Hospitals, schools and stations disinfect halls at night, and staff who carry sprayers breathe what they spread. They need a disinfection spraying patrol robot that drives mapped indoor routes, fills the air with fine fog and shows a guard the rooms through its camera. The buyer is an integrator who sets up each robot for one customer's site. He must be able to take off the spraying unit without tools for cleaning. Cleaners refill it, also without tools.

The robot works on smooth floors at 5 to 35 °C, in its own mildly oxidising fog. It uses an existing dock: 29 V, 12 A, three sprung contacts that stand 80 mm out from it, 22 mm apart in height, the middle one (sensing) 247 mm above the floor. It may arrive 50 mm off line sideways.

The maker assembles and wires in house and has a small machine shop. Foundries, moulders, sheet-metal, gear, rubber, printing and board firms supply the rest.

| Target | Value |
|---|---|
| Volume | 50 a year |
| Build cost; all tooling | 11,000 euros; 25,000 euros |
| Length, width, height in any pose | 950, 750, 1550 mm at most |
| Turning about | in a 1.1 m corridor |
| Dry mass | 100 kg at most |
| Liquid | 10 litres (10 kg) |
| Fog | 2 l/h or more, droplets under 10 µm, released above 1.15 m |
| Supply | 24 V, 260 W mean, 3.5 h |
| Speed | 1 m/s or more |
| Ramp; threshold | 1 in 12; 10 mm |
| Stop from full speed, level floor | within 450 mm |
| Push of 100 N at 1 m height | does not tip it |
| Camera | all-round view, 40° up and down, lens above 1.1 m |
| Emergency stop | from both sides; cuts all drives and fog |

# The design

**What the corridor and the threshold ask**

I take 82 kg dry, an estimate until one is weighed, and 92 kg with liquid. Each wheel then carries 92 × 9.81 / 4 = 226 N. On the ramp I need 92 × 9.81 × 0.083 = 75 N plus about 14 N of rolling drag. On 250 mm tyres that is 89 × 0.125 / 4 = 2.8 N m a wheel. The threshold asks more: a wheel lifting its own load over a 10 mm edge works on a lever of √(125² − 115²) = 49 mm, so 11 N m for a moment. A motor of 9 N m rated and 25 N m peak covers both, and its 100 rpm gives 1.3 m/s.

Turning about in 1.1 m means turning on the spot. Four fixed wheels would be simplest, but they scrub. With 215 mm half wheelbase and 217 mm half track, each tyre slides at about 45°. At a grip of 0.8 it must be driven with 0.8 × 226 × 0.70 = 127 N, or 16 N m. That is well over the rating on every turn, and it marks the floor. So all four wheels steer by ±45°; a true turn on the spot needs atan(215/217) = 44.7°.

Four steering motors would do it, but the cost aim argues for two. On each side one gear motor turns a pair of equal gears, 96 mm in pitch diameter, so front and rear turn by equal and opposite angles. A link from each gear makes a parallelogram with the arm on its kingpin. The kingpin stands over the tyre, so a standing wheel only twists its contact patch: 0.8 × 226 N × about 24 mm = 4.3 N m. Two wheels ask 8.7 N m of a motor rated at 10, with 20 at peak. The drive gear's hub runs in its own bearing close under the teeth, which keeps the pull of link and teeth off the gearbox shaft.

With the wheel steering, the drive motor goes inside it: a frameless 150 × 25 mm torque motor straight on the axle, with a spring-applied 12 N m brake behind. The knuckle is 8 mm steel plate bent over the tyre. A side slip of 181 N at the floor puts 181 × 0.258 + 226 × 0.048 = 58 N m into its 66 mm wide neck, or 82 MPa; 6 mm plate would see 146 MPa. The kingpin runs in two 6204 bearings.

I leave out suspension. The tyres give 70 N/mm, and raising one wheel by 10 mm changes each wheel's load by 70 × 10 / 4 = 175 N, less than the 201 N it carries dry on average. A rear wheel carries only about 194 N, a thin margin on an estimate, so whether all four keep touching is to be tested. Rough floors are not for this machine.

**Stopping, and staying upright**

The brakes could give 4 × 12 / 0.125 = 384 N, but the rear tyres, unloaded by braking, hold only 121 N at a grip of 0.8. That leaves 313 N, or 3.4 m/s². From 1.3 m/s that is 0.25 m, plus 0.13 m for a tenth of a second's delay. Drop sensors under the bumper beams watch the floor 400 mm ahead of the front tyres' contact points, which leaves only 0.02 m before a stair edge on the level, too little for a damp floor. Down the ramp, at (313 − 75) / 92 = 2.6 m/s², the stop takes 0.46 m. So the wheel drivers cap the speed at 1 m/s everywhere, which makes it 0.25 m on the level and 0.29 m on the ramp.

The battery hangs between the wheels, 82 mm above the floor. I estimate the full robot's centre of mass at about 340 mm up and 25 mm ahead of the middle. It would tip forward at 190 / 340 = 0.56 g and brakes at 0.35 g. A 100 N push at 1 m is 100 N m, against at least 160 N m to tip it, full or dry.

**Fog that stays dry**

Pressure nozzles make drops large enough to wet the floor, and air-atomising nozzles need a compressor that would take most of 260 W. Ultrasonic discs at 1.7 MHz make droplets of about 3 µm for 120 W and give 2.4 l/h. They want a shallow, steady depth, so they lie in a narrow pool under an airtight tank, which gives liquid only while its spout draws air. A float valve could stick open and empty the tank. Liquid that slops over the pool's edge, or runs down the tank, drains through a pipe to the floor, clear of the board and fan. Someone could slip on it, so the pipe must end in a catch bottle that holds the whole pool, 0.9 litres up to its edge, and is emptied at each refill. This need is missed: the steered wheel passes about 10 mm from the pipe's end, so it has to be worked out where the bottle hangs and how a cleaner takes it out by hand.

A fan blows the fog up a chimney through the tank, then through a 75 mm PVC mast into four arms. The tank is rotationally moulded HDPE, whose mould is cheap. Its chimney narrows by 2.5° toward the parting, so that both cores draw. Cleaners lift the tank by two straps and stand it on its top to fill it. Four thumb screws hold the whole fogger on its shelf, and two plugs connect it, so once the mast is pulled off the integrator can carry it away by its bail.

**Seeing over the fog**

The camera stands on a 40 × 2 mm steel tube behind the fogger. A worm gear motor and a 2:1 gear pair pan it, with 1.9 N m against perhaps 0.3 N m of seal drag and inertia. A slip ring makes pan endless. Tilt is ±45°: a kilogram 60 mm off the axis asks 0.6 N m of a 2 N m motor. Lip seals, foam gaskets and sealant keep the fog out of the head.

**Skins for fifty robots**

Injection moulds for covers this size would swallow the tooling money, so it decides the shell. Large plain panels are 3 mm ABS, vacuum-formed and routed. Nose, tail and pedestal, full of lugs and seats, are nylon printed from powder. A 380 mm printer is enough if nose and tail are each split and bonded on pegs, and the pedestal's 421 mm tall covers lie aslant in it. Most plates are laser-cut aluminium, and each bent one has its bends along one axis; a tube frame of welded steel stiffens the chassis plate. Shafts and housings are turned, the wheel motor housing's stator and bearing seats in one chucking, and gears are hobbed.

**Power, cables, assembly**

The budget is fogger 139 W with its converter, computer and sensors 44, driving 27, brakes held at reduced current 25, the coils of two contactors perhaps 10, and lamps 5: about 250 W. At their full 20 W the lamps would make it 265 W, more than the 260 allowed, so the control board dims them. A 24 V 40 Ah lithium iron phosphate battery holds 960 Wh. The dock's contacts meet three brass strips 144 mm long, screwed from behind so that the faces stay clear. Diodes keep them dead when bare.

A stop button on each shoulder opens two contactors. The first feeds drives and fogger; alone, it could weld shut and leave steering and fog running. So the second stands behind it, in the line to steering, camera drives and fogger, and a mirror contact on each tells the control board of a weld. The button also drops the wheel drivers' enable, because rolling motors would otherwise keep the brakes lifted. Wheel cables hang in free loops to the knuckles, and the head's cable rises inside the post.

The frame is built first, then battery box, wheel corners, steering, electronics, deck, head and fogger. Side covers, nose and tail go on last, screwed from below. Nose and tail each come off alone; a side cover needs the nose off first. The rear beam leaves with the tail, and once the box's door is off the battery slides out backward.

**Against the brief**

- Size: met. 828 mm long; 647 mm wide with wheels at 45°, 546 mm straight; 1390 mm high with the camera looking fully up.
- Turning: met, in a circle of about 940 mm.
- Mass: 82 kg estimated; to be weighed.
- Liquid: 10.0 litres only when brimful, with every wall 3 mm as drawn. Moulded walls vary, so it isn't shown; before release the tank, and the housing round it, must grow a few millimetres in height.
- Fog: rated 2.4 l/h at the discs and released at 1.32 m, so the height is met. Output at the arms and droplet size are to be tested.
- Supply: 24 V met; 250 W and 960 / 260 = 3.7 h are thin margins, to be tested. The scanner below, at perhaps 8 W, will make it 258 W, still to be measured.
- Speed: met, 1 m/s as capped; the motors could do 1.3. Ramp and threshold: met on torque, 2.8 and 11 N m.
- Stop: 0.25 m calculated from the capped 1 m/s; to be tested.
- Push: met for tipping, but missed for the mast, which is only pushed onto its lid and may come off. A hand latch must hold it. The push puts 100 × 0.14 = 14 N m on the lid, whose two snap tabs may give way first. So a latch that ties mast and lid to the housing has to be worked out, and tested with both at 100 N.
- Camera: tilt of 45° is met, and so is the lens height, 1256 mm when level and about 1140 mm when looking fully down. The all-round view is missed: the mast hides about 30° when the camera faces it, and two of its arms hide part of the view above. The nose camera covers the way ahead. Will the buyer accept turning the robot on the spot to see past mast and arms?
- Emergency stop: met in layout, with two monitored contactors in series ahead of steering and fog; to be tested, also with each contactor held shut in turn.
- Dock: met; the strips reach 72 mm each side and lie 50 mm behind the tip of the nose, within the contacts' reach. Loaded tyres sink 3 to 4 mm, which still leaves the contacts' middles on the strips' 10 mm wide flats.
- Work at 5 to 35 °C in its own fog: to be tested. The control board lies bare under a vented shell, and the fogger's board bare in the air that its fan draws in, so a coating or case for each has to be worked out first.
- Tool-free refill and removal of the spraying unit: met in layout, with a snap lid, straps, four thumb screws and two plugs. Whether fingers can turn the screws against their locking patches is to be tried, and the latch and bottle to come must work by hand too.
- Mapped routes, and pictures for the guard: lidar, computer and router are in the model. The riser hides about 105° behind the lidar, so mapping is to be tested with that gap.
- Volume: the processes suit 50 a year.
- Cost and tooling: not costed; parts, work and moulds must be added up against 11,000 and 25,000 euros before release. Two steering motors, formed and printed covers and cut plate serve them.

The bumpers have no contact switch. A safety-rated laser scanner must stop the robot short of people ahead, and a contact strip on the tail when it creeps backward; both add to cost and power. This need is missed until the scanner's place and field, the strip's give and the way of both into the stop circuit are worked out. I also accept that steering and tilt end at the controller's limits without hard stops.

The model below doesn't have the catch bottle, the mast's latch, the scanner, the contact strip, the taller tank or the two boards' protection yet. All of them hold up its release, and so do the costing and, until the buyer has answered it, the question about the camera.

design.py (build123d, millimetres) builds the pieces and their assembly, and ends with product, the parts list, where each made piece names the folder of its shop programs. Its other words: bodies: what moves as one, the first standing still; joins: how the copies of a body hold; joints: a tree, each at 0 in the pose drawn; stops: copies that meet at the end of a range; loops: pins that close a linkage; couples: gears, screws, belts and cables; rolls: how it runs on the floor; cables: drawn only; order: each copy with the way it comes from, and how far; show: about six seconds of the product at work; along: threaded on before the wire is fixed; yearly: how many are made in a year; spec: the ratings, loads, sizes and flows of such a product; drives: what moves each axis; tools: tool points with their payload; tolerances: datums, sizes and fits that matter, by piece. Part 1 of 6:

FILE: design.py
"""Disinfection spraying patrol robot: four steered wheels with motors inside, a pan-tilt camera on a pedestal, and an ultrasonic fogger."""

import math
from collections import defaultdict, namedtuple
from contextlib import contextmanager
from functools import cache

from build123d import *


CUT, KEEP = Mode.SUBTRACT, Mode.INTERSECT
X, Y, Z = Vector(1, 0, 0), Vector(0, 1, 0), Vector(0, 0, 1)
SIDES = (-1, 1)
CLEAR = {2: 2.4, 2.5: 2.9, 3: 3.4, 4: 4.5, 5: 5.5, 6: 6.6, 8: 9}  # clearance holes of metric screws
PITCH = {3: 0.5, 4: 0.7, 5: 0.8, 6: 1, 8: 1.25, 10: 1.5, 12: 1.75}


def polar(r, degrees):
    return r * math.cos(math.radians(degrees)), r * math.sin(math.radians(degrees))


def circle_of(pcd, count, first=0):
    return [polar(pcd / 2, first + 360 * k / count) for k in range(count)]


def corners(x, y):
    return [(-x, -y), (x, -y), (x, y), (-x, y)]


def oblong(u0, u1, v0, v1, r=0):
    return [(u0, v0, r), (u1, v0, r), (u1, v1, r), (u0, v1, r)]


# Shell. Body rows: x, half width at the sill and at the crease, crease height, half width and height of the shoulder, its radius, deck height
WALL, SEAM, DECK_FLAT, DECK_Z, SILL_Z = 3, 0.6, 120, 462, 50
BODY_ROWS = [
    (-440, 205, 238, 310, 214, 402, 25, 414), (-390, 227, 253, 312, 226, 408, 25, 422), (-340, 242, 261, 314, 231, 415, 25, 430),
    (-280, 250, 265.3, 317, 232, 424, 25, 440), (-200, 251, 266.2, 322, 231, 434, 25, 451), (-100, 251, 266.6, 328, 229, 445, 25, 460),
    (0, 251, 266.9, 334, 228, 452, 22, 462), (100, 251, 267.2, 339, 227, 455, 18, 462), (200, 251, 267.4, 343, 225, 456, 13, 462),
    (265, 247, 267, 346, 220, 455, 11, 462), (315, 227, 263, 348, 213, 454, 10, 462), (355, 198, 252, 349, 206, 453, 10, 462), (415, 146, 226, 350, 197, 449, 10, 457)]
# Nose and tail: for each height, how far the skin stands from the middle at these half widths
END_Y = (0, 100, 160, 200, 230, 255, 280)
NOSE_ROWS = [
    (120, 354, 354, 351, 342, 325, 300, 265), (170, 360, 360, 358, 352, 339, 315, 280), (215, 369, 369, 367, 362, 352, 330, 295),
    (270, 388, 388, 385, 378, 363, 340, 305), (315, 400, 399, 395, 386, 370, 347, 313), (343, 404, 402, 397, 388, 371, 348, 314),
    (357, 398, 396, 391, 381, 362, 337, 302), (372, 389, 387, 383, 372, 351, 322, 285), (398, 386, 384, 380, 371, 351, 322, 285),
    (425, 389, 388, 386, 380, 366, 343, 310), (450, 399, 399, 398, 396, 387, 368, 342), (480, 412, 412, 412, 411, 405, 390, 366)]
TAIL_ROWS = [
    (120, 388, 387, 383, 375, 362, 345, 320), (165, 412, 411, 407, 399, 386, 368, 342), (215, 424, 423, 419, 411, 398, 380, 354),
    (270, 416, 415, 411, 402, 387, 367, 341), (318, 405, 404, 400, 391, 376, 355, 329), (355, 413, 412, 409, 402, 390, 372, 348),
    (392, 424, 423, 421, 417, 408, 394, 373), (420, 416, 415, 413, 409, 400, 386, 365), (450, 388, 387, 385, 381, 372, 358, 337)]
DECK_HALF, BROW_X, PANEL_END, SKIRT_Z = 188, 392, -378, 66
ARCHES = ((-235, 110, 150), (200, 118, 147))  # x, z, radius
GUIDE_OUT = [(-400, 363), (-244, 394, 1500), (-20, 422, 2000), (212, 432, 16), (239, 355, 22), (-44, 187, 70), (-135, 187)]
GUIDE_IN = [(-400, 354), (-244, 383, 1500), (-20, 409, 2000), (177, 413, 18), (190, 351, 22), (-52, 198, 60), (-140, 198)]
FENDER = [(347, 176), (349, 212), (331, 225, 40), (261, 345, 4.5), (335, 387, 200), (BROW_X, 448), (BROW_X, 480)]  # where the flank meets the fascia
DOOR_END = [(PANEL_END, 356), (-345, 308, 6), (-372, 245), (-352, 185)]
GUIDE_BOND, POD_BOND = 0.2, 0.12  # glue lines, which take up the scatter of the formed walls
GUIDE_INSET = WALL + GUIDE_BOND
GUIDE_LAP, GUIDE_PEGS = 9, [(-5, 239), (144, 334), (-200, 378)]  # holes in its wide laps take the screws of the trimming jig
DOOR_BACK, GUIDE_BACK = 240.5, 229  # flats inside the top edges, on which they lie to be trimmed
SILL_LAMP_X, SILL_EYES = -22, (-25, 25)  # the sill lamp also shines through two holes in the skirt
FLANK_SLOPE = 0.056  # of the flat below the crease
POD_AT, POD_Y, POD_D = (-131, 342), 272, 52  # raised seat of the range sensor in each door
POD_PEGS = [(POD_AT[0] + u, POD_AT[1] + v) for u, v in ((-26, -18), (26, -18), (0, 34))]
STOP_AT, PANEL_HOLE = (250, 436), 16.2  # emergency stop on each shoulder
FASCIA_HALF, LIP_HALF, LIP_TOP = 180, 155, 203
RECESS_X = 345
RECESS = [(RECESS_X, oblong(-142, 142, LIP_TOP, 303, 8)), (410, oblong(-181, 181, LIP_TOP - 4, 345, 8))]
LIP_BOTTOM = [(60, 152, 900), (170, 159, 200), (260, 187)]  # half width, height
CHEEK_BOTTOM = [(LIP_HALF, 196), (185, 199, 150), (260, 226)]
HEADLAMP = oblong(-300, -182, 313, 344, 10)
TAIL_LAMP, TAIL_BOTTOM = [(-330, 308), (-366, 338), (-386, 312), (-410, 215), (-398, 215), (-372, 240)], 145
GRILLE_Z, GRILLE_Y, GRILLE_SLOT = (371, 381, 391, 401), (54, 175), 3.5
EYE_Z, EYE_D = 381, 30
STRIP_Z, STRIP_PITCH, STRIP_L, STRIP_W, STRIP_T, STRIP_BEVEL, STRIP_SCREW_Y = 247, 22, 144, 15, 6, 2.5, 62
CONTACT_BLOCK, CONTACT_SCREWS = (180, 66, 3), corners(83, 22)
STRIP_SLEEVE = (4.3, 6, 9, 1.5)  # bore, body, flange, its thickness: a ring terminal is clamped through it onto the strip, metal to metal
BUTTON_Y, SOCKET_Y, SOCKET_FLANGE, SOCKET_SCREWS, SOCKET_DIMPLE = -125, 124, (28, 2), corners(10, 10), (5, 26)  # the dimple: diameter, and height over the socket
SONAR_D, CHEEK_SONAR, TAIL_SONAR = 22, (212, 275), (120, 260)  # half width, height
CHEEK_SONAR_X = 367.5  # the cheeks' sensors look straight ahead, so that their cones overlap in the robot's lane
GUSSET, GUSSET_T = [(334, 314), (410, 314), (410, 366), (376, 366), (334, 328)], 8  # backs the ridge of the nose
LAMP_D, HEADLAMP_AT, TAIL_LAMP_AT = 12, (222, 329), (247, 285)
LUG_Y, LUG_X, LUG_T, RIB_Y = 122, (295, -346), 12, (88, 94)
SEAM_PEGS, LIP_PEGS, PEG_D, PEG_BOSS = {1: (290, 225, 420), -1: (290, 190, 400)}, [(337, -70), (337, 70)], 8, 14  # they locate the prints while the glue sets
PEG_HOLE, PEG_SLOT = PEG_D + 0.3, PEG_D + 2
# Bumper beams: half of the outline, and the screws into the lugs of the skin
BEAM_Z, BEAM_T = 176, 6
BEAM_TOP = BEAM_Z + BEAM_T
BEAMS = {1: [(357, 100), (355, 158), (350.5, 168), (348, 184, 4), (330, 184, 4), (314, 112, 6), (300, 112, 6), (300, 88, 6), (318, 88, 6)],
         -1: [(412, 100), (406, 160), (401, 176, 4), (348, 176, 8), (348, 138, 6), (374, 138, 10), (374, 112, 10), (300, 112, 6), (300, 88, 6), (374, 88, 10)]}
BEAM_LUGS = {1: [(346, 0), (346, -116), (346, 116), (341, -172), (341, 172)], -1: [(-388, 0), (-388, -135), (-388, 135)]}
FLOOR_SENSORS, FLOOR_SENSOR_DROP, FLOOR_SENSOR_DIP, FLOOR_SENSOR_SPLAY = {1: (338, 140), -1: (-366, 156)}, 26, 25, 30
HOLDER_FOOT, HOLDER_SCREWS = (15, 12, 8), [(3, 0), (-10, 0)]  # its reach behind the sensor, width and height
LUG_INSERT = (7, 8, 9, 1)  # diameter and length of the M5 insert and of its flange, which bears on the metal round the screw's hole
BUMPER_ARM_Y, BUMPER_ARM_T, BUMPER_ARM_TOP, BUMPER_ARM_FOOT = 100, 8, (222, 287), (309, 331)  # x of its screws
BRACKET_X, BRACKET_Y, BRACKET_PITCH, BRACKET_L = (-50, 2), 230, 28, 48
FIN_Z, FIN_T = (90, 160, 278), 8  # foot of each bracket's fin, and the gap that it leaves for the light guide
FLANK_RIB_X, FLANK_RIB_T, FOOT_Y = 299, 20, 159
JUNCTION = (40, 16, 14)

# Deck fittings
LIDAR_X, LIDAR_PLATE, LIDAR_SCREWS = 289, (112, 90, 4), corners(18, 18)
DISCS = {"Microphone": (302, -100, 36), "Light sensor": (300, 104, 50)}  # x, y, diameter
DISC_STEM = 16
DOME_AT, DOME_Z, DOME_PAD_D = (-300, -142), 443, 88
GROMMET_LARGE, DECK_GLAND, POST_SEAL = 22, 25, (10, 1.5)
DECK_LEADS = {5: (3.5, 0), 4: (-2.5, -3.5), 3: (-2.5, 3.5)}  # diameter and place of each cable in the deck's gland
DECK_SCREW_AT, DECK_BLOCK, DECK_BLOCK_PITCH = (27, 179), (28, 12, 18), 16
DECK_CLIPS = [(x, s * y) for x, y in ((381, 50), (381, 147), (101, 115)) for s in SIDES]
DECK_HATCH = 76  # lets the deck down over the post
COWL_SCREWS, SPEAKER_X, DECK_CABLES = [(-255, -38), (-255, 38), (-325, 0)], -285, (70, -60)

# Chassis
PLATE_Z, PLATE_T, PLATE_X, PLATE_Y = 302, 6, 310, 254
PLATE_TOP = PLATE_Z + PLATE_T
TUBE, TUBE_WALL, RAIL_Y, RAIL_L, RAIL_BOLTS = 25, 2, 137.5, 560, (-170, -20, 130, 255)
CROSS_X = RAIL_L / 2 - TUBE / 2 - 5
BATTERY, BATTERY_PAD, PAD_ROOM = (330, 178, 150), (160, 36, 4), 3  # the box squeezes the foam by a quarter
BOX_HALF, BOX_Z, BOX_T, BOX_FLANGE, BOX_SCREW_Y, BOX_SCREW_X = 172, 80, 2, 25, 108, (-100, -35, 35, 100)
BOX_W, BATTERY_X = BATTERY[1] + 2 * PAD_ROOM, BATTERY[0] / 2 + PAD_ROOM - BOX_HALF
DOOR_BAR, DOOR_SCREW_Z, BATTERY_PLUG_Z = 10, (100, 160), 195
CONTACTOR_AT, SECOND_AT, FUSE_AT, POWER_PITCH = (235, 108), (172, -118), (-338, -56), 46  # the second contactor cuts steering, head and fogger if the first welds shut
BOND_AT, BOND_WASHER = (121, 8), (4.3, 8, 0.5)  # the bonding lead's screw; the washer under its ring terminal bites through the anodising
ISOLATOR_AT, ISOLATOR, ISOLATOR_KNOB, ISOLATOR_FOOT_X = (-394, 52, 342), (46, 40), 36, -341  # its knob stands out through the tail
CABLE_X, CABLE_Y, CABLE_HOLE, HEAD_CABLE_AT, BATTERY_CABLES_AT = 140, 108, 30, (-160, 70), (-322, -4)
CABLE_HOLES = [*corners(CABLE_X, CABLE_Y), HEAD_CABLE_AT, BATTERY_CABLES_AT]
TRAY_X, TRAY_HALF, TRAY_T, BUFFER_H = (-46, 112), 130, 3, 15
TRAY_Z = PLATE_TOP + BUFFER_H
BUFFERS = [(x, y) for x in (-36, 102) for y in (-121.5, 121.5)]
# Bought boxes: x, y, length, width, height, pitch of the screws along and across
UNITS = {"Wheel driver": (250, 0, 97, 150, 31, 60, 140), "Steering driver": (-250, -114, 104, 60, 26, 94, 36), "Router": (-250, 114, 104, 60, 24, 94, 36),
         "Logic converter": (160, 0, 60, 100, 30, 36, 90), "Computer": (33, -52, 150, 108, 48, 140, 70), "Charging diodes": (218, -146, 60, 36, 22, 50, 22)}
BOARD_AT, BOARD_SIZE, BOARD_HOLES, BOARD_T, STANDOFF_H = (33, 67), (140, 116), corners(65, 43), 1.6, 10
DECK_POSTS, DECK_POST_D, DECK_SPIGOT = [(x, y) for x in (130, 190) for y in (-80, 80)], 20, 10
BEARER_X, BEARER_T, BEARER_H, BEARER_LEG, TAPE_T, TAPE_ROOM = 275, 8, 22, 24, 3, 2  # under the seams between deck and flanks
FUSES_AT, FUSES, FUSES_PITCH = (238, -106), (76, 36, 32), 64

# Wheels and steering. A wheel's z runs outward along its axle from the tyre's middle
WHEEL_X, WHEEL_Y, TYRE_D, TYRE_W = 215, 217, 250, 70
AXLE_Z = TYRE_D / 2
STEER, STEER_RANGE = {-1: 8, 1: 11}, 45
RIM_D, RIM_T, RIM_IN, RIM_OUT, RIM_BEND, RIM_PILOT, RIM_BOLTS = 186, 4, -27, 32, 8, 40, circle_of(60, 4, 45)
COVER_D, CAP_D, COVER_SCREWS = 208, 92, circle_of(79, 3, 90)
CAP_BEAD_Z, CAP_FINGER = 35.8, 8
B6204, B6804, B6808 = (20, 47, 14), (20, 32, 7), (40, 52, 7)
TREAD_GROOVES, TYRE_CORE = (-16.5, -5.5, 5.5, 16.5), (99, 115, 22)  # the core's inner and outer radius and half width
STATOR_D, STATOR_AT, STACK, ROTOR_BORE = 150, -24.5, 25, 98
CASE_D, CASE_BACK, CASE_END, CASE_BOLTS, CASE_SCREWS, GLAND_AT = 162, -44, 12, circle_of(104, 4, 45), circle_of(156, 6), (-62, 0)
WHEEL_BEARINGS, WHEEL_SEAL = (-50, -2), (35, 52, 7)
CARRIER_HUB, WHEEL_HUB_Z = (40, -35, -8), (13, 32.5)  # diameter, from, to; each hub bears on its bearing through a shim ring
ELBOW_THREAD, ELBOW_REACH, ELBOW_L, WHEEL_CABLE = 20, 24, 40, 11
BRAKE_D, BRAKE_L, BRAKE_BORE, BRAKE_SCREWS, BRAKE_LEVER_R = 93.5, 19, 20, circle_of(85, 3, 90), 80
KEYWAYS = [(6, 20, -34, -9), (6, 20, 13.5, 29.5), (6, BRAKE_BORE, -70, -54)]  # width, shaft, from, to: rotor, wheel, brake
KNUCKLE_T, KNUCKLE_BEND, KNUCKLE_Z, KNUCKLE_W, KNUCKLE_NECK, KINGPIN_SCREWS = 8, 12, 258, 96, 66, circle_of(38, 4, 45)
KINGPIN_BEARINGS, PIVOT_SCREWS, SQUARE = (277, 311), circle_of(72, 4, 45), 14
ARM_Z, ARM_T, CRANK, LINK_T, LINK_W = 326, 8, 36, 6, 20
MODULE, TEETH, GEAR_Y, GEAR_HUB_Z, STEER_SCREWS = 1.5, 64, 190, 312, circle_of(44, 4, 45)
GEAR_X = MODULE * TEETH / 2
LINK_L = math.hypot(WHEEL_X - GEAR_X, WHEEL_Y - GEAR_Y)

# Pedestal. Rows: height, half length, half width, corner radius
PED_X, PED_SEAM, PED_WALL = -114, 595, 2.5
FOOT_ROWS = [(z, 82 + 0.115 * (PED_SEAM - z) + flare, 82 + 0.09 * (PED_SEAM - z) + flare, 46 + 0.08 * (PED_SEAM - z) + flare) for z, flare in zip(range(439, PED_SEAM + 1, 12), (46, 23, 10, 4, 1.5, 0.5, *[0] * 8))]
# Covers: height, half length, half width of the front face, half length and half width of the swelling on each side, corner radius
PED_ROWS = [(PED_SEAM, 82, 54, 55, 81, 44), (700, 71, 43, 41, 77, 36), (800, 60, 35, 29, 72, 29), (865, 52, 30, 22, 68, 24), (895, 49, 29, 20, 63, 21), (925, 45, 29, 28, 45, 22), (940, 43, 28, 29, 42, 21), (1000, 36, 25, 26, 35, 15)]
COLLAR_TOP, COLLAR_D = 1016, 48
PED_SCREWS, EARTH_SCREW_Z = [(638, 52), (788, 48), (940, 33)], 1023  # height, half pitch
FOOT_SCREWS = corners(64, 62)
POST_D, POST_WALL, POST_FOOT, POST_FOOT_T, POST_BOLTS, POST_TOP = 40, 2, 100, 6, corners(38, 38), 1031
PRINT_LEAN = 35  # the pedestal's covers lie aslant in the printer

# Camera head. The camera's own origin is on the tilt axis, and it looks along -x
SADDLE, HEAD_BRACKET, HEAD_BOLT_Z, HEAD_Z, HEAD_SCREWS = (53.4, 46, 4), (60, 86, 3), 1050, 1083, [(0, 28), (-14, 8), (14, 8)]
BASE, BASE_FOOT, BASE_PLATE_T, BASE_FLARE, BASE_TOP, BASE_SCREWS = (88, 84), (134, 120), 6, 1104, 1148, corners(58, 51)
BASE_RECESS, BASE_LUG_T = 7, 3  # round each screw's head, and under it
BASE_Z = HEAD_Z + BASE_PLATE_T
PAN_TEETH, PAN_GEAR_Z, PAN_BEARINGS, PAN_SCREWS, PAN_MOTOR_X = (44, 22), 1117, (1129, 1140), circle_of(47, 3, 60), 25
PAN_MOTOR_Y = -math.sqrt((sum(PAN_TEETH) / 2) ** 2 - PAN_MOTOR_X ** 2)
PAN_MOTOR_SCREWS, PAN_SET_Z, PAN_PILOT, BASE_DOWELS = [(x, y) for x in (-25, 8) for y in (-9, 9)], 1125.5, 38, [(-50, 0), (50, 16)]
HEAD_GLAND_AT, HEAD_CABLE = (7, 1116), 8
SLIP_RING, SLIP_RING_Z, STUB_D, STUB_Z = (12.4, 33), 1121, 5, 1108
HOME_SWITCH, HOME_R, MAGNET, STAY_PEGS = (7, 4, 9.5), 17.5, (4, 2), [(-4, 17), (2, 17)]  # Hall switches and their magnets give pan and tilt their zero
HEAD_TERMINAL, TERMINAL_WAYS, TERMINAL_PITCH = (20, 26), 20, 2.5  # in two rows: seven ways each for pan and tilt, four for Ethernet, two for 12 V
TERMINAL_L = TERMINAL_WAYS / 2 * TERMINAL_PITCH
TILT_Z, BARREL_D, BARREL_HALF, CHEEK_Y, NECK, NECK_SCREW_X = 1198, 68, 29, 55, (54, 57), 16
TILT_MOTOR_AT, TILT_MOTOR_SCREWS, CHEEK_SCREW_Y, CHEEK_SCREW_LEAN = -38, circle_of(20, 4, 45), 42, 22
CAMERA_ROWS = [(-185, 50, 0, 96), (-90, 50, 0, 97), (-10, 50, 0, 97), (50, 49, 1, 94), (108, 45, 8, 87)]  # x, half width, bottom, top
CAMERA_R, CAMERA_WALL, LENS_Z = 21, 2.4, 56
HOOD = [(-178, 100), (-148, 44), (22, 46, 44), (50, -5), (102, -5), (112, 100)]
ZOOM_SCREWS, HOOD_SCREWS = [(-115, -16), (-115, 16), (-60, -16), (-60, 16)], [(72, -14), (72, 14)]
TILT_RANGE, HOOD_BOSS = 45, (-30, 14)  # the pan axis is endless
TILT_SHAFT, TILT_HUB_Z, TILT_PIN_Z = 8, (42, 53), 47.5
# The head works in the fog: each axis has lip seals, the camera and the base have foam gaskets, and a weep hole lets the base breathe
PAN_SEAL, TILT_SEAL, HEAD_FOAM_T, HEAD_FOAM_ROOM = (24, 32, 4), (45, 52, 4), 3, 2
BASE_GASKET, BASE_GASKET_W, WEEP_AT = oblong(-60, 60, -54, 54, 24), 3, (-38, 30)
CAMERA_DECK, CAMERA_HATCH, CAMERA_GASKET_W = 85, oblong(-124, -14, -26, 26, 2), 4.5
CAMERA_LID, CAMERA_LID_T, CAMERA_LID_SCREWS = oblong(-132, -6, -38.5, 38.5, 5), 1.5, [(x, s * 34.5) for x in (-122, -69, -16) for s in SIDES]
SLEEVE, SLEEVE_Y, SLEEVE_Z = (3, 6.5, 12), 43, 27.5  # seals the camera's cable between the idle cheek and the tub, in holes half a millimetre smaller

# Shelf and fogger. The fogger's own origin is on the mast's axis, at floor height
RISER_X, RISER_HALF, RISER_T, RISER_FLANGE = (108, 212), 103, 2.5, 22
SHELF_X, SHELF_HALF, SHELF_Z, SHELF_T = (15, 306), 155, 546, 6
SHELF_SCREWS = [(x, y) for x in (95, 225) for y in (-80, 80)]
CONVERTER_Z, RISER_CABLE_Z, AIR_SENSOR_X, AIR_SENSOR_PITCH = 506, 522, 278, 56
RISER_COVER, RISER_COVER_AT = (54, 23, 1.5), (-49, 502)  # over the converter's trimmer
COVER_PLATE_SCREWS = [(RISER_COVER_AT[0] + s * 21, RISER_COVER_AT[1]) for s in SIDES]
CONVERTER_SCREWS = [COVER_PLATE_SCREWS[0], (50, RISER_COVER_AT[1])]
FOG_X, FOG_Z, FOG_TOP, FOG_WALL, FOG_R = 173, 556, 858, 2.5, 24
FOG_BOTTOM_SIZE, FOG_TOP_SIZE, FOG_FEET = (228, 282), (238, 292), corners(88, 116)
DISPLAY_W, DISPLAY_Z = 116, (586, 645)
FOG_SEAMS, SIGHT_SLOT = (564, 670), oblong(-64, -56, 680, 836, 3.9)  # the slot, in the left wall, shows the level in the tank
# The discs lie in a narrow pool. What slops over its weir falls into a moat, and what runs down the tank into a gutter; both drain under the robot
POOL, POOL_Z, WEIR_Z, WEIR_LIP, BASIN_WALL = (80, 164), 572, 650, 5, 3
BASIN, BASIN_RIM, MOAT_Z, GUTTER_Z, BASIN_TOP, BASIN_SCREWS = (190, 196), 6, 606, 648, 657, corners(68, 118)
DOWNPIPE_AT, DOWNPIPE_BORE, OVERFLOW_D, OVERFLOW_WALL, OVERFLOW_Z, OVERFLOW_LEAN = (2, 119), 8.5, 16, 2, (70, 558), 1.9
DOWNPIPE_SPIGOT = (11, 553, 560)  # diameter, from, to: it enters the overflow pipe, and ends above the feet, on which the fogger is set down
OVERFLOW_GRIP = 15  # the bore of the two grommets that hold and seal the overflow pipe
DRAIN_AT, DRAIN_D, DRAIN_SEAL, DRAIN_SEAL_Z, SUMP_Z, SUMP_DUCT = (22, 66), 13, (9, 2.5), 568.8, 562, (8, 4)  # a plug in the pool's floor lets it out into the downpipe
FAN_AT, FAN_SCREWS, LEVEL_AT, ATOMISER_SCREWS = (-69, 10), corners(16, 16), (0, 66), [(0, -40), (0, 40)]
FAN_SEAT, FAN_L, FAN_PIPE_TOP, FOG_INTAKES = 595, 28, 652, [FAN_AT, (70, 42), (70, -42)]
FOAM_T, FOAM_ROOM = 4.5, 3  # the foam gaskets are squeezed by a third
BASIN_PIPE = (-70, -56)  # leads of the discs and the level switch
FOG_BOARD_AT, FOG_BOARD_Z, FOG_BOARD_SIZE, FOG_BOARD_HOLES = (0, -108.5), 594, (90, 44), corners(40, 17)  # it hangs under the basin, face down over the hatch
HATCH, HATCH_COVER, HATCH_REBATE, HATCH_SCREWS = (96, 42), (120, 52, 1.5), 1, [(-54, 0), (54, 0)]
TANK, TANK_Z, TANK_TOP, TANK_WALL, CHIMNEY_D, CHIMNEY_DRAFT = (222, 275), 660, 855, 3, 66, 2.5
# The tank is airtight, and gives liquid only while its spout draws air. A pin in the pool holds the valve in its cap open; lifted out, it shuts
TANK_NECK_AT, TANK_NECK_HOLE, TANK_NECK_D, CAP_BAY, LIQUID_Z, VALVE_PIN_Z = (0, -65), 36, 38, 52, 623, 630
GRIP_Y, GRIP_POCKET, GRIP_DRAFT, STRAP, STRAP_Y = 92, (96, 44, 24), 4, (160, 22, 2.5), 104
LID_T, TAB_W, TAB_H, SOCKET_DEPTH = 8, 82, 17, 30
MAST_SPIGOT, MAST_SEAL, MAST_NOTCH = 40, (66, 3), (6, 12)  # a notch at each end sets the arms clear of the camera
BAIL_Z, BAIL_R, BAIL_W, BAIL_T, BAIL_BEND, BAIL_HANG = 842, 174.5, 24, 4, 14, 43.6
MAST_D, MAST_WALL, MAST_TOP = 75, 2, 1246
MAST_LEAD = (1, 3)  # wide and long: the lead-in for its O-ring, ISO 3601-2
OUTLET_Z, OUTLET_ROOT, OUTLET_RISE, OUTLET_L, OUTLET_W, OUTLET_TIP = 1262, 46, 24, 152, 50, 8


# Plain bodies and outlines

def block(x0, x1, y0, y1, z0, z1):
    return Solid.make_box(abs(x1 - x0), abs(y1 - y0), abs(z1 - z0), Plane((min(x0, x1), min(y0, y1), min(z0, z1))))


def rod(d, start, end, at=(0, 0, 0), way=Z):
    """A cylinder from start to end, measured along way from at."""
    way = Vector(way).normalized()
    return Solid.make_cylinder(d / 2, abs(end - start), Plane(Vector(*at) + way * min(start, end), z_dir=way))


def cone(d0, d1, start, end, at=(0, 0, 0), way=Z):
    way = Vector(way).normalized()
    return Solid.make_cone(d0 / 2, d1 / 2, end - start, Plane(Vector(*at) + way * start, z_dir=way))


def outline(points):
    """A closed wire through (u, v) or (u, v, corner radius)."""
    spots, edges = [], []
    for k, (u, v, *r) in enumerate(points):
        p = Vector(u, v)
        if not r or not r[0]:
            spots.append([p])
            continue
        a, b = ((Vector(*points[i % len(points)][:2]) - p).normalized() for i in (k - 1, k + 1))
        half = math.acos(a.dot(b)) / 2
        spots.append([p + a * (r[0] / math.tan(half)), p + (a + b).normalized() * (r[0] / math.sin(half) - r[0]), p + b * (r[0] / math.tan(half))])
    for here, then in zip(spots, spots[1:] + spots[:1]):
        if len(here) == 3:
            edges.append(Edge.make_three_point_arc(*here))
        if (here[-1] - then[0]).length > 1e-6:
            edges.append(Edge.make_line(here[-1], then[0]))
    return Wire(edges)


def both_sides(half):
    """The whole of an outline that is given for u > 0."""
    return half + [(-u, *rest) for u, *rest in half[::-1]]


def grown(points, by):
    """An anticlockwise outline moved outward; by is one distance, or one for each side."""
    by = by if isinstance(by, list) else [by] * len(points)
    out = []
    for k, (u, v, *r) in enumerate(points):
        p = Vector(u, v)
        a, b = (p - Vector(*points[k - 1][:2])).normalized(), (Vector(*points[(k + 1) % len(points)][:2]) - p).normalized()
        turn = a.cross(b).Z
        q = p + (a * by[k] - b * by[k - 1]) / turn
        out.append((q.X, q.Y, max(r[0] + math.copysign(1, turn) * (by[k] + by[k - 1]) / 2, 0) if r and r[0] else 0))
    return out


def level(axis, at):
    """The plane square to an axis, with (x, y), (x, z) or (y, z) in it."""
    return {"z": Plane.XY.offset(at), "y": Plane.XZ.offset(-at), "x": Plane.YZ.offset(at)}[axis]


def prism(points, start, end, axis="z"):
    return Solid.extrude(level(axis, start) * Face(outline(points)), {"x": X, "y": Y, "z": Z}[axis] * (end - start))


def lofted(rows, axis="z", ruled=True):
    """A body through (place along the axis, outline) rows."""
    return Solid.make_loft([level(axis, at) * outline(points) for at, points in rows], ruled)


def turned(profile):
    """A body of revolution about z from (radius, z) or (radius, z, corner radius)."""
    return Solid.revolve(Plane.XZ * Face(outline(profile)), 360, Axis.Z)


def slope(rows, k, i):
    a, b = rows[max(k - 1, 0)], rows[min(k + 1, len(rows) - 1)]
    return (b[i] - a[i]) / (b[0] - a[0])


def even(rows, count):
    """Rows at even steps, on curves that pass through the given ones and never overshoot them."""
    def rate(k, i):
        sides = [(rows[j + 1][i] - rows[j][i]) / (rows[j + 1][0] - rows[j][0]) for j in (k - 1, k) if 0 <= j < len(rows) - 1]
        return 2 * sides[0] * sides[-1] / (sides[0] + sides[-1]) if sides[0] * sides[-1] > 0 else 0

    out = []
    for n in range(count + 1):
        place = rows[0][0] + (rows[-1][0] - rows[0][0]) * n / count
        k = max(j for j in range(len(rows) - 1) if rows[j][0] <= place)
        h = rows[k + 1][0] - rows[k][0]
        t = (place - rows[k][0]) / h
        out.append((place, *(a + (b - a) * t * t * (3 - 2 * t) + h * t * (1 - t) * (rate(k, i) * (1 - t) - rate(k + 1, i) * t) for i, (a, b) in enumerate(zip(rows[k], rows[k + 1])) if i)))
    return out


def centred(length, width, r=0, at=(0, 0)):
    return oblong(at[0] - length / 2, at[0] + length / 2, at[1] - width / 2, at[1] + width / 2, r)


def ring(bore, d, start, end):
    return turned(oblong(bore / 2, d / 2, start, end))


def hexagon(flats, start, end):
    return prism(circle_of(flats / math.cos(math.pi / 6), 6), start, end)


def bent(path, t, r):
    """The section of a strip: path is one face of it, and the metal lies to its left. r is the inner radius of the bends."""
    faces = ([], [])
    for k, spot in enumerate(path):
        p = Vector(*spot)
        a = (p - Vector(*path[k - 1])).normalized() if k else None
        b = (Vector(*path[k + 1]) - p).normalized() if k + 1 < len(path) else None
        turn = a.cross(b).Z if a and b else 0
        q = p + (Z.cross(a + b) / (1 + a.dot(b)) if turn else Z.cross(a or b)) * t
        faces[0].append((p.X, p.Y, turn and r + t * (turn > 0)))
        faces[1].append((q.X, q.Y, turn and r + t * (turn < 0)))
    return faces[0] + faces[1][::-1]


Sheet = namedtuple("Sheet", "path t r axis")  # a piece whose bends all run along one axis


def channel(half, middle=0):
    """A whole path from its half on the far side of the middle."""
    return [(middle - u, v) for u, v in half[::-1]] + [(middle + u, v) for u, v in half]


def folded(sheet, half):
    return prism(bent(sheet.path, sheet.t, sheet.r), -half, half, sheet.axis)


# Turned pieces: each list is a start and then (diameter, up to) steps along z. Outer corners get a lead-in chamfer
Turned = namedtuple("Turned", "outer inner chamfer grooves threads", defaults=((), 0.5, (), ()))  # grooves: (diameter, from, to); threads: (diameter, pitch, tip, end)


def profile(shape):
    def chain(steps):
        ends = [steps[0], *(z for _, z in steps[1:])]
        return [(d / 2, z) for (d, _), pair in zip(steps[1:], zip(ends, ends[1:])) for z in pair]

    outer = chain(shape.outer)
    inner = chain(shape.inner) if shape.inner else [(0, outer[0][1])]
    if inner[-1][1] < outer[-1][1]:
        inner += [(0, z) for z in (inner[-1][1], outer[-1][1]) if (0, z) != inner[-1]]
    spots, out = outer + inner[::-1], []
    for k, spot in enumerate(spots):
        p = Vector(*spot)
        a, b = p - Vector(*spots[k - 1]), Vector(*spots[(k + 1) % len(spots)]) - p
        c = min(shape.chamfer, a.length / 2.5, b.length / 2.5)
        out += [tuple(q)[:2] for q in (p - a.normalized() * c, p + b.normalized() * c)] if a.cross(b).Z > 0 and spot[0] > 0 else [spot]
    return out


def lathe_work(shape):
    body = turned(profile(shape))
    return body.cut(*(ring(d, 300, a, b) for d, a, b in shape.grooves)) if shape.grooves else body


# Holes that are drilled, reamed or tapped: from a point on the face, along way. Threads are plain, at the major diameter
Hole = namedtuple("Hole", "at way d depth kind sink pitch", defaults=("drill", 0, 0))


def pattern(spots, z, way, d, depth, kind="drill", sink=0, pitch=0):
    return [Hole((x, y, z), tuple(Z * way), d, depth, kind, sink, pitch) for x, y in spots]


def drill_of(hole):
    """Diameter and depth of the drill that goes first."""
    pitch = hole.pitch or PITCH.get(hole.d, 0)
    return {"drill": (hole.d, hole.depth), "ream": (round(hole.d - 0.2, 1), hole.depth + 1), "tap": (round((hole.d - pitch) * 20) / 20, hole.depth + 2 * pitch)}[hole.kind]


def bores(holes):
    out = []
    for hole in holes:
        d, depth = drill_of(hole)
        mouth = [(hole.sink / 2, 0), (hole.d / 2, (hole.sink - hole.d) / 2)] if hole.sink else [(hole.d / 2, 0)]
        below = [(d / 2, hole.depth), (d / 2, depth)] if depth > hole.depth else []
        out.append(Plane(hole.at, z_dir=hole.way) * turned([(0, 0), *mouth, (hole.d / 2, hole.depth), *below, (0, depth + 0.3 * d)]))
    return out


def pins(d, spots, start, end):
    return [rod(d, start, end, (x, y, 0)) for x, y in spots]


def shifted(spots, x, y):
    return [(u + x, v + y) for u, v in spots]


def keyway(width, reach, start, end):
    """A hub's keyway on the +x side."""
    return block(0, reach, -width / 2, width / 2, start, end)


def involute(module, teeth, start, end, backlash=0.1):
    """A spur gear with a tooth on +x."""
    pitch_r, alpha = module * teeth / 2, math.radians(20)
    base, root, tip = pitch_r * math.cos(alpha), pitch_r - 1.25 * module, pitch_r + module
    inv = lambda a: math.tan(a) - a
    half = lambda r: math.degrees((math.pi * module / 2 - backlash) / (2 * pitch_r) + inv(alpha) - inv(math.acos(min(base / r, 1))))
    low, edges = max(base, root), []
    for k in range(teeth):
        spot = lambda r, side, n=k: Vector(*polar(r, 360 * n / teeth + side * half(r)))
        for side, radii in ((-1, (low, (low + tip) / 2, tip)), (1, (tip, (low + tip) / 2, low))):
            edges.append(Edge.make_three_point_arc(*(spot(r, side) for r in radii)))
            if root < low:
                edges.append(Edge.make_line(spot(root, side), spot(low, side)))
        edges += [Edge.make_line(spot(tip, -1), spot(tip, 1)), Edge.make_line(spot(root, 1), spot(root, -1, k + 1))]
    return Solid.extrude(Plane.XY.offset(start) * Face(Wire(edges)), Z * (end - start))


def mirrored(shape):
    with BuildPart() as part:
        add(shape.mirror(Plane.XZ))
    return part.part


# The shell's skin

@cache
def flanks(inset=0):
    """Flanks, shoulders and deck as one long body, inset under the skin."""
    rows, given = [], even(BODY_ROWS, 19)
    for k, (x, sill, wide, crease, top, high, r, deck) in enumerate(given):
        half = [(sill, SILL_Z), (wide, crease), (top, high, r), (DECK_FLAT, deck, 250)]
        lean = [(slope(given, k, 1) + slope(given, k, 2)) / 2, (slope(given, k, 2) + slope(given, k, 4)) / 2, slope(given, k, 5), slope(given, k, 7)]
        by = [-inset * math.hypot(1, s) for s in lean]
        rows.append((x, grown(both_sides(half), by + by[2::-1] + [inset])))
    return lofted(rows, "x", ruled=False)


@cache
def beyond(end, inset=0):
    """All that lies ahead of the nose (end = 1) or behind the tail (-1)."""
    rows, wires = NOSE_ROWS if end > 0 else TAIL_ROWS, []
    heights = [row[0] for row in rows]
    for j in range(1 - len(END_Y), len(END_Y)):
        y, points = math.copysign(END_Y[abs(j)], j), []
        for k, row in enumerate(rows):
            across = slope(list(zip(END_Y, row[1:])), abs(j), 1) if j else 0
            points.append(Vector(end * (row[1 + abs(j)] - inset * math.hypot(1, across, slope(rows, k, 1 + abs(j)))), y, row[0]))
        far = [points[-1], Vector(end * 480, y, heights[-1]), Vector(end * 480, y, heights[0]), points[0]]
        wires.append(Wire([Edge.make_spline(points, parameters=heights), *(Edge.make_line(a, b) for a, b in zip(far, far[1:]))]))
    return Solid.make_loft(wires)


def region(points):
    return Face(outline(points))


def disc(u, v, r):
    return Face(Wire.make_circle(r, Plane((u, v, 0))))


def one(shape):
    return max(shape.faces(), key=lambda f: f.area)


def arches():
    (x, z, r), front = ARCHES
    return [disc(x, z, r), disc(*front), region([(300, 100), (420, 100), (420, 115), (300, 217)]), region([(x, 40), (x + r + 9, 40), (x + r - 1, z + 18), (x, z + 18)])]


def flank_outline():
    """Shoulder, front wing and skirt, seen from the side."""
    return one(region([*GUIDE_OUT, (-135, SKIRT_Z), (FENDER[0][0], SKIRT_Z), *FENDER, (-400, 480)]).cut(*arches(), region(oblong(-450, PANEL_END, 0, 500))))


def door_outline():
    return one(region([*GUIDE_IN, (-140, 150), DOOR_END[-1], (-400, 185)]).cut(*arches(), region([(-450, 400), (PANEL_END, 400), *DOOR_END, (-450, 185)])))


def across(face, near=DECK_HALF + SEAM, far=300):
    """A side outline drawn through the right flank."""
    return Solid.extrude(level("y", -near) * face, -Y * (far - near))


@cache
def layer(outer, inner):
    return flanks(outer).cut(flanks(inner))


def on_skin(body, start, way):
    """Where a line from outside first meets a body: a plane there, with z pointing out."""
    point, normal = min(body.find_intersection_points(Axis(start, way)), key=lambda hit: (hit[0] - Vector(*start)).length)
    return Plane(point, z_dir=normal if normal.dot(Vector(way)) < 0 else -normal)


def tail_region(gap=0):
    return region([(-480, 100), (-330, 100), *((x - gap, *rest) for x, *rest in DOOR_END[::-1]), (PANEL_END - gap, 480), (-480, 480)])


def guide_outline():
    band = GUIDE_IN + GUIDE_OUT[::-1]
    lapped = grown(band, [GUIDE_LAP + 13 * (k in (0, 1, 2, 4)) for k in range(len(band))])
    return one(region([(x, z, max(r, 8) if spot[2:] else 0) for (x, z, r), spot in zip(lapped, band)]).cut(*arches(), tail_region()))


@cache
def stop_seat():
    return on_skin(flanks(), (STOP_AT[0], -300, STOP_AT[1]), Y)


def side_holes(spots, d, side):
    return [Hole((x, side * 270, z), (0, -side, 0), d, 36) for x, z in spots]


def flank_holes(side=-1):
    flip = lambda v: (v.X, -side * v.Y, v.Z)
    return [Hole(flip(stop_seat().origin + stop_seat().z_dir), flip(-stop_seat().z_dir), PANEL_HOLE, 7), *side_holes([(SILL_LAMP_X + x, SKIRT_Z + 7) for x in SILL_EYES], 4, side)]


def door_holes(side=-1):
    return side_holes([POD_AT], SONAR_D + 2, side) + side_holes(POD_PEGS, 4.5, side)


def guide_holes(side=-1):
    return side_holes(GUIDE_PEGS, 4.5, side)


DECK_SCREWS = [(DECK_SCREW_AT[0], s * DECK_SCREW_AT[1]) for s in SIDES]


def overflow_at(z):
    """Where the fogger's overflow pipe passes a height."""
    return FOG_X + DOWNPIPE_AT[0], DOWNPIPE_AT[1] - (OVERFLOW_Z[1] - z) * math.tan(math.radians(OVERFLOW_LEAN))


def deck_holes():
    sealed = pattern(DECK_POSTS, DECK_Z, -1, POST_SEAL[0] + 2.5, WALL + 2, sink=POST_SEAL[0] + 4)  # countersunk to lead the O-rings in
    spots = [(shifted(LIDAR_SCREWS, LIDAR_X, 0), CLEAR[3]), ([(LIDAR_X, 0), DOME_AT, (SPEAKER_X, 0)], 12), ([(x, y) for x, y, _ in DISCS.values()], DISC_STEM + 0.2),
             (shifted(FOOT_SCREWS, PED_X, 0) + COWL_SCREWS + DECK_SCREWS + DECK_CLIPS, 4.5), ([DECK_CABLES], DECK_GLAND), ([overflow_at(DECK_Z)], OVERFLOW_D + 4)]
    return sealed + [hole for where, d in spots for hole in pattern(where, DECK_Z + 1, -1, d, 45)]


@cache
def make_flank_right():
    with BuildPart() as part:
        add(layer(0, WALL))
        add(across(flank_outline()), mode=KEEP)
        add(bores(flank_holes()), mode=CUT)
    return part.part


def make_flank_left():
    return mirrored(make_flank_right())


@cache
def make_door_right():
    with BuildPart() as part:
        add(layer(0, WALL))
        add(across(door_outline(), DOOR_BACK), mode=KEEP)
        add(bores(door_holes()), mode=CUT)
    return part.part


def make_door_left():
    return mirrored(make_door_right())


@cache
def make_light_guide_right():
    """Smoked acrylic, bonded behind flank and door, which it joins."""
    with BuildPart() as part:
        add(layer(GUIDE_INSET, GUIDE_INSET + WALL))
        add(across(guide_outline(), GUIDE_BACK), mode=KEEP)
        add(bores(guide_holes()), mode=CUT)
    return part.part


def make_light_guide_left():
    return mirrored(make_light_guide_right())


def make_deck():
    with BuildPart() as part:
        add(layer(0, WALL))
        add(block(PANEL_END, BROW_X, -DECK_HALF, DECK_HALF, 380, 480), mode=KEEP)
        add([*bores(deck_holes()), rod(DECK_HATCH, 420, 480, (PED_X, 0, 0))], mode=CUT)
    return part.part


@cache
def make_sensor_pod_right():
    x, z = POD_AT
    foot = [(x - 170, z - 70, 12), (x + 170, z - 70, 12), (x + 24, z + 64, 18), (x - 16, z + 64, 18)]
    with BuildPart() as part:
        add(lofted([(-POD_Y, centred(POD_D, POD_D, POD_D / 2 - 1, POD_AT)), (-238, foot)], "y"))
        add(across(region([(x + u, z + v, *r) for u, v, *r in both_sides([(41, -33, 15), (41, -16), (60, -4), (60, 70)])])), mode=KEEP)
        add(flanks(-POD_BOND), mode=CUT)
        add([rod(4, -1, 2, on_skin(flanks(), (u, -300, v), Y).origin, Y) for u, v in POD_PEGS])
        add(rod(SONAR_D + 0.1, 230, 280, (x, 0, z), -Y), mode=CUT)
        add(rod(42.4, POD_Y - 2, 280, (x, 0, z), -Y), mode=CUT)
    return part.part


def make_sensor_pod_left():
    return mirrored(make_sensor_pod_right())


def inner_flank(z):
    """Half width of the inside of the flat below the crease."""
    return BODY_ROWS[6][1] + FLANK_SLOPE * (z - SILL_Z) - WALL


def insert_holes(spots, z):
    """For flanged inserts that are set from below, flush with the face at z."""
    d, _, flange, t = LUG_INSERT
    return pins(d, spots, z, z + LUG_T) + pins(flange + 0.4, spots, z, z + t)


def make_flank_bracket():
    """Screwed to the chassis plate from below, and bonded to the door and, by its fin, to the skirt; drawn for the left side"""
    (foot, skirt, door), high, half = FIN_Z, PLATE_TOP + LUG_T, BRACKET_L / 2
    skin = lambda z, inset=0: (inner_flank(z) - 0.04 - inset, z)
    with BuildPart() as part:
        add(prism([(BRACKET_Y - 9, PLATE_TOP), (PLATE_Y + 2, PLATE_TOP), (PLATE_Y + 2, door), skin(door), skin(high), (BRACKET_Y - 9, high)], -half, half, "x"))
        add(prism([skin(foot, 8), skin(foot), skin(skirt), skin(skirt, 8), skin(door, 8), skin(door), skin(PLATE_Z - 2), (BRACKET_Y - 9, PLATE_Z - 2), (BRACKET_Y - 9, door - 40)], -FIN_T / 2, FIN_T / 2, "x"))
        add(prism([skin(foot, 4), skin(foot), skin(skirt), skin(skirt, 4)], -half, half, "x"))
        add(insert_holes([(s * BRACKET_PITCH / 2, BRACKET_Y) for s in SIDES], PLATE_TOP), mode=CUT)
    return part.part


@cache
def flank_rib(end):
    """Bonded in the shoulder; its foot is screwed to the plate, and its head bears on the deck bearer. Below the shoulder it stays clear of the other panels"""
    (a, b), inner = sorted(end * (FLANK_RIB_X + s * FLANK_RIB_T / 2) for s in SIDES), DECK_HALF + BEARER_T / 2
    knee, shoulder, wide = {1: (400, 378, 244), -1: (380, 407, 233)}[end]
    form = [(FOOT_Y - 10, PLATE_TOP), (FOOT_Y + 20, PLATE_TOP), (wide, 345), (wide, shoulder - 18), (wide - 12, shoulder), (280, shoulder), (280, 470), (inner, 470), (inner, knee, 3), (FOOT_Y - 10, PLATE_TOP + 24)]
    window = [(FOOT_Y + 16, PLATE_TOP + 22, 4), (wide - 16, 352, 4), (inner + 4, knee - 22, 4)]
    with BuildPart() as part:
        add(kept(prism([(-y, *rest) for y, *rest in form], a, b, "x"), flanks(WALL + POD_BOND)))
        add([prism([(-y, *rest) for y, *rest in window], a, b, "x"), *insert_holes([(end * FLANK_RIB_X, -FOOT_Y)], PLATE_TOP)], mode=CUT)
    return part.part


def make_front_rib_right():
    return flank_rib(1)


def make_front_rib_left():
    return mirrored(flank_rib(1))


def make_rear_rib_right():
    return flank_rib(-1)


def make_rear_rib_left():
    return mirrored(flank_rib(-1))


def make_deck_clip():
    """Hangs under the deck; its tongue hooks under the fascia's ledge, or carries a cable"""
    with BuildPart() as part:
        add(prism([(-5, 0), (5, 0), (5, 5.4), (10, 5.4), (10, 7), (5, 12), (-5, 12)], -6, 6, "y"))
        add(rod(2.7, 0, 12), mode=CUT)
    return part.part


def deck_block_frame(side):
    """On the deck's underside at its screw, pitched as the deck is there; y points outward."""
    seat = under_deck(DECK_SCREW_AT[0], side * DECK_SCREW_AT[1])
    return Pos(seat.origin) * Rot(0, math.degrees(math.atan(seat.z_dir.X / seat.z_dir.Z)), 0) * Rot(0, 0, 90 * (side - 1))


BLOCK_FACE, BLOCK_SCREWS = DECK_HALF - BEARER_T / 2 - DECK_SCREW_AT[1], [(s * DECK_BLOCK_PITCH / 2, -12) for s in SIDES]


def make_deck_block():
    """Screwed inside a bearer, to take a screw through the deck"""
    (length, width, height), down = DECK_BLOCK, under_deck(*DECK_SCREW_AT).z_dir
    top = lambda y: (y, -y * down.Y / down.Z)
    with BuildPart() as part:
        add(prism([(BLOCK_FACE - width, -height), (BLOCK_FACE, -height), top(BLOCK_FACE), top(BLOCK_FACE - width)], -length / 2, length / 2, "x"))
        add([rod(2.7, -1, 13, way=(0, down.Y, down.Z)), *(rod(2.7, -width, BLOCK_FACE, (x, 0, z), Y) for x, z in BLOCK_SCREWS)], mode=CUT)
    return part.part



@cache
def hull(end, inset=0):
    zone = block(end * (240 - inset), end * 470, -290, 290, 135 - inset, 474)
    return flanks(inset).intersect(zone).solids()[0].cut(beyond(end, inset))


def kept(shape, tool):
    return max(shape.intersect(tool).solids(), key=lambda s: s.volume)


def facing(end, y, z):
    return on_skin(hull(end), (end * 480, y, z), X * -end)


def from_front(points):
    return prism(points, 235, 475, "x")


def ahead_of_flank():
    return prism([(FENDER[0][0] + SEAM, 130), (480, 130), (480, 480), *((x + SEAM, *rest) for x, *rest in FENDER[:0:-1]), (FENDER[0][0] + SEAM, FENDER[0][1])], -295, 295, "y")


@cache
def nose_skin():
    thick = [from_front(centred(20, 300, 0, (s * FASCIA_HALF, 290))) for s in SIDES] + [block(235, 475, s * 165, s * 295, 303, 352) for s in SIDES]
    wall = lofted([(x - WALL, grown(points, WALL + 1)) for x, points in RECESS], "x")
    skin = hull(1).cut(hull(1, 2 * WALL).cut(wall)).cut(hull(1, WALL).cut(wall, *thick)).cut(lofted(RECESS, "x"))
    below = from_front(both_sides([(295, 120), (295, LIP_BOTTOM[-1][1]), *LIP_BOTTOM[::-1]]))
    return kept(skin.cut(below), ahead_of_flank().fuse(block(RECESS_X - 12, 475, -FASCIA_HALF + 5, FASCIA_HALF - 5, 132, 340)).clean())


def lip_region(room=0):
    return from_front(oblong(-LIP_HALF - room, LIP_HALF + room, 125, LIP_TOP + 0.5))


def tip_region(side):
    return from_front([(side * y, *rest) for y, *rest in [(LIP_HALF, 125), (260, 125), *CHEEK_BOTTOM[::-1]]])


def lug(end, y, reach):
    """Takes an insert, for a screw from under the chassis plate."""
    x = LUG_X[end < 0]
    return block(x - end * 16, reach, y - 14, y + 14, PLATE_TOP, PLATE_TOP + LUG_T).cut(*insert_holes([(x, y)], PLATE_TOP))

def nose_lug(y):
    """Its gusset and its heel lead a knock on the nose to the edge of the chassis plate"""
    gusset = prism(GUSSET, y - GUSSET_T / 2, y + GUSSET_T / 2, "y").cut(beyond(1, WALL / 2))
    heel = block(PLATE_X + 0.3, RECESS_X, y - 14, y + 14, PLATE_Z, PLATE_TOP)
    return lug(1, y, RECESS_X + 27).fuse(gusset, heel).clean().cut(lofted([(x - 1, grown(points, 1)) for x, points in RECESS], "x"))


def beam_lug(end, x, y):
    """Takes an insert, for a screw from under the bumper beam."""
    return block(x - end * 8, end * 440, y - 9, y + 9, BEAM_TOP, BEAM_TOP + LUG_T).cut(beyond(end, WALL / 2), *insert_holes([(x, y)], BEAM_TOP))


def seam_spots(end, side):
    """Where the pegs cross the seam beside a corner."""
    return [Vector(facing(end, side * FASCIA_HALF, z).origin.X - end * 11, side * FASCIA_HALF, z) for z in SEAM_PEGS[end]]


def peg_holes(mouths, way, depth):
    """The first is round. The others are slots that point at it, for two prints never shrink alike."""
    first, *others = mouths
    slot = Face(outline(centred(PEG_SLOT, PEG_HOLE, PEG_HOLE / 2)))
    return [rod(PEG_HOLE, 0, depth, first, way), *(Solid.extrude(Plane(mouth, x_dir=first - mouth, z_dir=way) * slot, way * depth) for mouth in others)]


def seam_sockets(end):
    """The bosses of the middle print, and their holes."""
    bosses = [rod(PEG_BOSS, 0, 8, spot, Y * -side) for side in SIDES for spot in seam_spots(end, side)]
    return bosses, [hole for side in SIDES for hole in peg_holes(seam_spots(end, side), Y * -side, 6.5)]


def seam_pegs(end):
    return [rod(d, 0, length, spot, Y) for d, length in ((PEG_BOSS, -8), (PEG_D, 5)) for spot in seam_spots(end, -1)]


def ledge(end, edge):
    """Reaches under the end of the deck."""
    half = [(y, round(under_deck(edge, y).origin.Z - 0.5, 1)) for y in (175, 140, 100)]
    return prism(both_sides([(y, z - 4) for y, z in half[::-1]] + half), edge - end * (5.5 if end > 0 else 10), edge + end * 14, "x").cut(beyond(end, WALL / 2))


def sonar_seat(seat):
    """The boss and the bores for a range sensor that lies 5 under the skin."""
    return seat * rod(36, -12, -2.5), [seat * rod(30.4, -5, 6), seat * rod(SONAR_D + 0.1, -20, 0)]


def make_fascia():
    eye, (bosses, sockets), seam = facing(1, 0, EYE_Z).origin.X, seam_sockets(1), LIP_TOP + 0.5
    screwed = CONTACT_SCREWS + shifted(SOCKET_SCREWS, SOCKET_Y, 0)
    with BuildPart() as part:
        add(kept(nose_skin(), block(235, 475, -FASCIA_HALF, FASCIA_HALF, 120, 478)).cut(lip_region(SEAM), *(tip_region(s) for s in SIDES)))
        add([nose_lug(s * LUG_Y) for s in SIDES])
        add([*bosses, *pins(PEG_BOSS, LIP_PEGS, seam, seam + 8)])
        add([*sockets, *peg_holes([Vector(x, y, seam) for x, y in LIP_PEGS], Z, 8)], mode=CUT)
        add(ledge(1, BROW_X))
        add([rod(50, eye - 14, eye - 1.5, (0, 0, EYE_Z), X), *(rod(8, RECESS_X - 11, RECESS_X - 1, (0, y, STRIP_Z + z), X) for y, z in screwed)])
        add([rod(43, eye - 6, 420, (0, 0, EYE_Z), X), rod(EYE_D + 0.1, 360, 420, (0, 0, EYE_Z), X)], mode=CUT)
        add([prism(oblong(*sorted((s * GRILLE_Y[0], s * (GRILLE_Y[1] - 5 * k))), z - GRILLE_SLOT / 2, z + GRILLE_SLOT / 2, 1.5), 368, 420, "x") for k, z in enumerate(GRILLE_Z) for s in SIDES], mode=CUT)
        add([rod(PANEL_HOLE, 335, RECESS_X + 1, (0, y, STRIP_Z), X) for y in (BUTTON_Y, SOCKET_Y)], mode=CUT)
        add([rod(2.2, 330, RECESS_X + 1, (0, y, STRIP_Z + z), X) for y, z in screwed], mode=CUT)
        add(rod(SOCKET_DIMPLE[0], RECESS_X - WALL / 2, RECESS_X + 1, (0, SOCKET_Y, STRIP_Z + SOCKET_DIMPLE[1]), X), mode=CUT)
        add(prism(centred(140, 58, 4, (0, STRIP_Z)), 335, RECESS_X + 1, "x"), mode=CUT)
    return part.part


CHEEK_SONAR_SEAT = Plane((CHEEK_SONAR_X, -CHEEK_SONAR[0], CHEEK_SONAR[1]), z_dir=X)


@cache
def make_fascia_corner_right():
    boss = (CHEEK_SONAR_SEAT * rod(40, -12, 20)).cut(beyond(1, WALL / 2))
    cuts = [CHEEK_SONAR_SEAT * turned([(0, -5), (15.2, -5), (15.2, -2), (18, 20), (0, 20)]), CHEEK_SONAR_SEAT * rod(SONAR_D + 0.1, -20, 0)]
    with BuildPart() as part:
        add(kept(nose_skin(), block(235, 475, -298, -FASCIA_HALF, 120, 478)).cut(tip_region(-1)))
        add(from_front(HEADLAMP).cut(hull(1, WALL)), mode=CUT)
        add([boss, *seam_pegs(1)])
        add([*cuts, facing(1, -HEADLAMP_AT[0], HEADLAMP_AT[1]) * rod(LAMP_D + 0.1, -12, 0)], mode=CUT)
    return part.part


def make_fascia_corner_left():
    return mirrored(make_fascia_corner_right())


@cache
def make_headlamp_lens_right():
    with BuildPart() as part:
        add(kept(hull(1).cut(hull(1, WALL)), from_front(grown(HEADLAMP, -0.3))))
        add(ahead_of_flank(), mode=KEEP)
    return part.part


def make_headlamp_lens_left():
    return mirrored(make_headlamp_lens_right())


def make_bumper_lip():
    with BuildPart() as part:
        add(kept(nose_skin(), lip_region()))
        add([beam_lug(1, *spot) for spot in BEAM_LUGS[1] if abs(spot[1]) < LIP_HALF])
        add(pins(PEG_BOSS, LIP_PEGS, LIP_TOP - 6, LIP_TOP + 0.5) + pins(PEG_D, LIP_PEGS, LIP_TOP, LIP_TOP + 6))
    return part.part


@cache
def make_bumper_tip_right():
    with BuildPart() as part:
        add(kept(nose_skin(), tip_region(-1)))
        add([beam_lug(1, *spot) for spot in BEAM_LUGS[1] if spot[1] < -LIP_HALF])
    return part.part


def make_bumper_tip_left():
    return mirrored(make_bumper_tip_right())


@cache
def tail_skin():
    thick = [block(-475, -235, s * (FASCIA_HALF - 10), s * (FASCIA_HALF + 10), 130, 470) for s in SIDES] + [block(-475, -235, s * 198, s * 295, 205, 348) for s in SIDES]
    skin = hull(-1).cut(hull(-1, 2 * WALL)).cut(hull(-1, WALL).cut(*thick))
    x, z, r = ARCHES[0]
    skin = skin.cut(block(-490, -230, -298, 298, 120, TAIL_BOTTOM), *(rod(2 * r, s * 215, s * 298, (x, 0, z), Y) for s in SIDES))
    return kept(skin, Solid.extrude(level("y", -296) * tail_region(SEAM), Y * 592))


def make_tail():
    seats, (bosses, sockets) = [sonar_seat(facing(-1, s * TAIL_SONAR[0], TAIL_SONAR[1])) for s in SIDES], seam_sockets(-1)
    with BuildPart() as part:
        add(kept(tail_skin(), block(-475, -235, -FASCIA_HALF, FASCIA_HALF, 120, 478)))
        add([lug(-1, s * LUG_Y, facing(-1, LUG_Y, PLATE_TOP + LUG_T).origin.X + 1.5) for s in SIDES])
        add([(block(-475, -340, s * RIB_Y[0], s * RIB_Y[1], BEAM_TOP, 340) & beyond(-1, 26)).cut(beyond(-1, WALL / 2)) for s in SIDES])
        add([ledge(-1, PANEL_END), *(boss for boss, _ in seats), *bosses, *(beam_lug(-1, *spot) for spot in BEAM_LUGS[-1])])
        add([*sockets, *(cut for _, cuts in seats for cut in cuts), rod(ISOLATOR_KNOB + 6, -440, -390, (0, *ISOLATOR_AT[1:]), X)], mode=CUT)
        add([prism(centred(220, GRILLE_SLOT, 1.5, (0, z - 3)), -440, -395, "x") for z in GRILLE_Z], mode=CUT)
    return part.part


@cache
def make_tail_corner_right():
    with BuildPart() as part:
        add(kept(tail_skin(), block(-475, -235, -298, -FASCIA_HALF, 120, 478)))
        add(across(region(TAIL_LAMP), 205).cut(hull(-1, WALL)), mode=CUT)
        add(seam_pegs(-1))
        add(facing(-1, -TAIL_LAMP_AT[0], TAIL_LAMP_AT[1]) * rod(LAMP_D + 0.1, -12, 0), mode=CUT)
    return part.part


def make_tail_corner_left():
    return mirrored(make_tail_corner_right())


@cache
def make_tail_lens_right():
    with BuildPart() as part:
        add(kept(hull(-1).cut(hull(-1, WALL)), across(one(region(grown(TAIL_LAMP, -0.3)).intersect(tail_region(SEAM))), 205.3)))
    return part.part


def make_tail_lens_left():
    return mirrored(make_tail_lens_right())


STRIP_HOLES = pattern([(0, s * STRIP_SCREW_Y) for s in SIDES], 0, 1, 4, STRIP_T + 1.5, "tap")
STRIP_SECTION = both_sides([(STRIP_W / 2, 0), (STRIP_W / 2, STRIP_T - STRIP_BEVEL), (STRIP_W / 2 - STRIP_BEVEL, STRIP_T)])
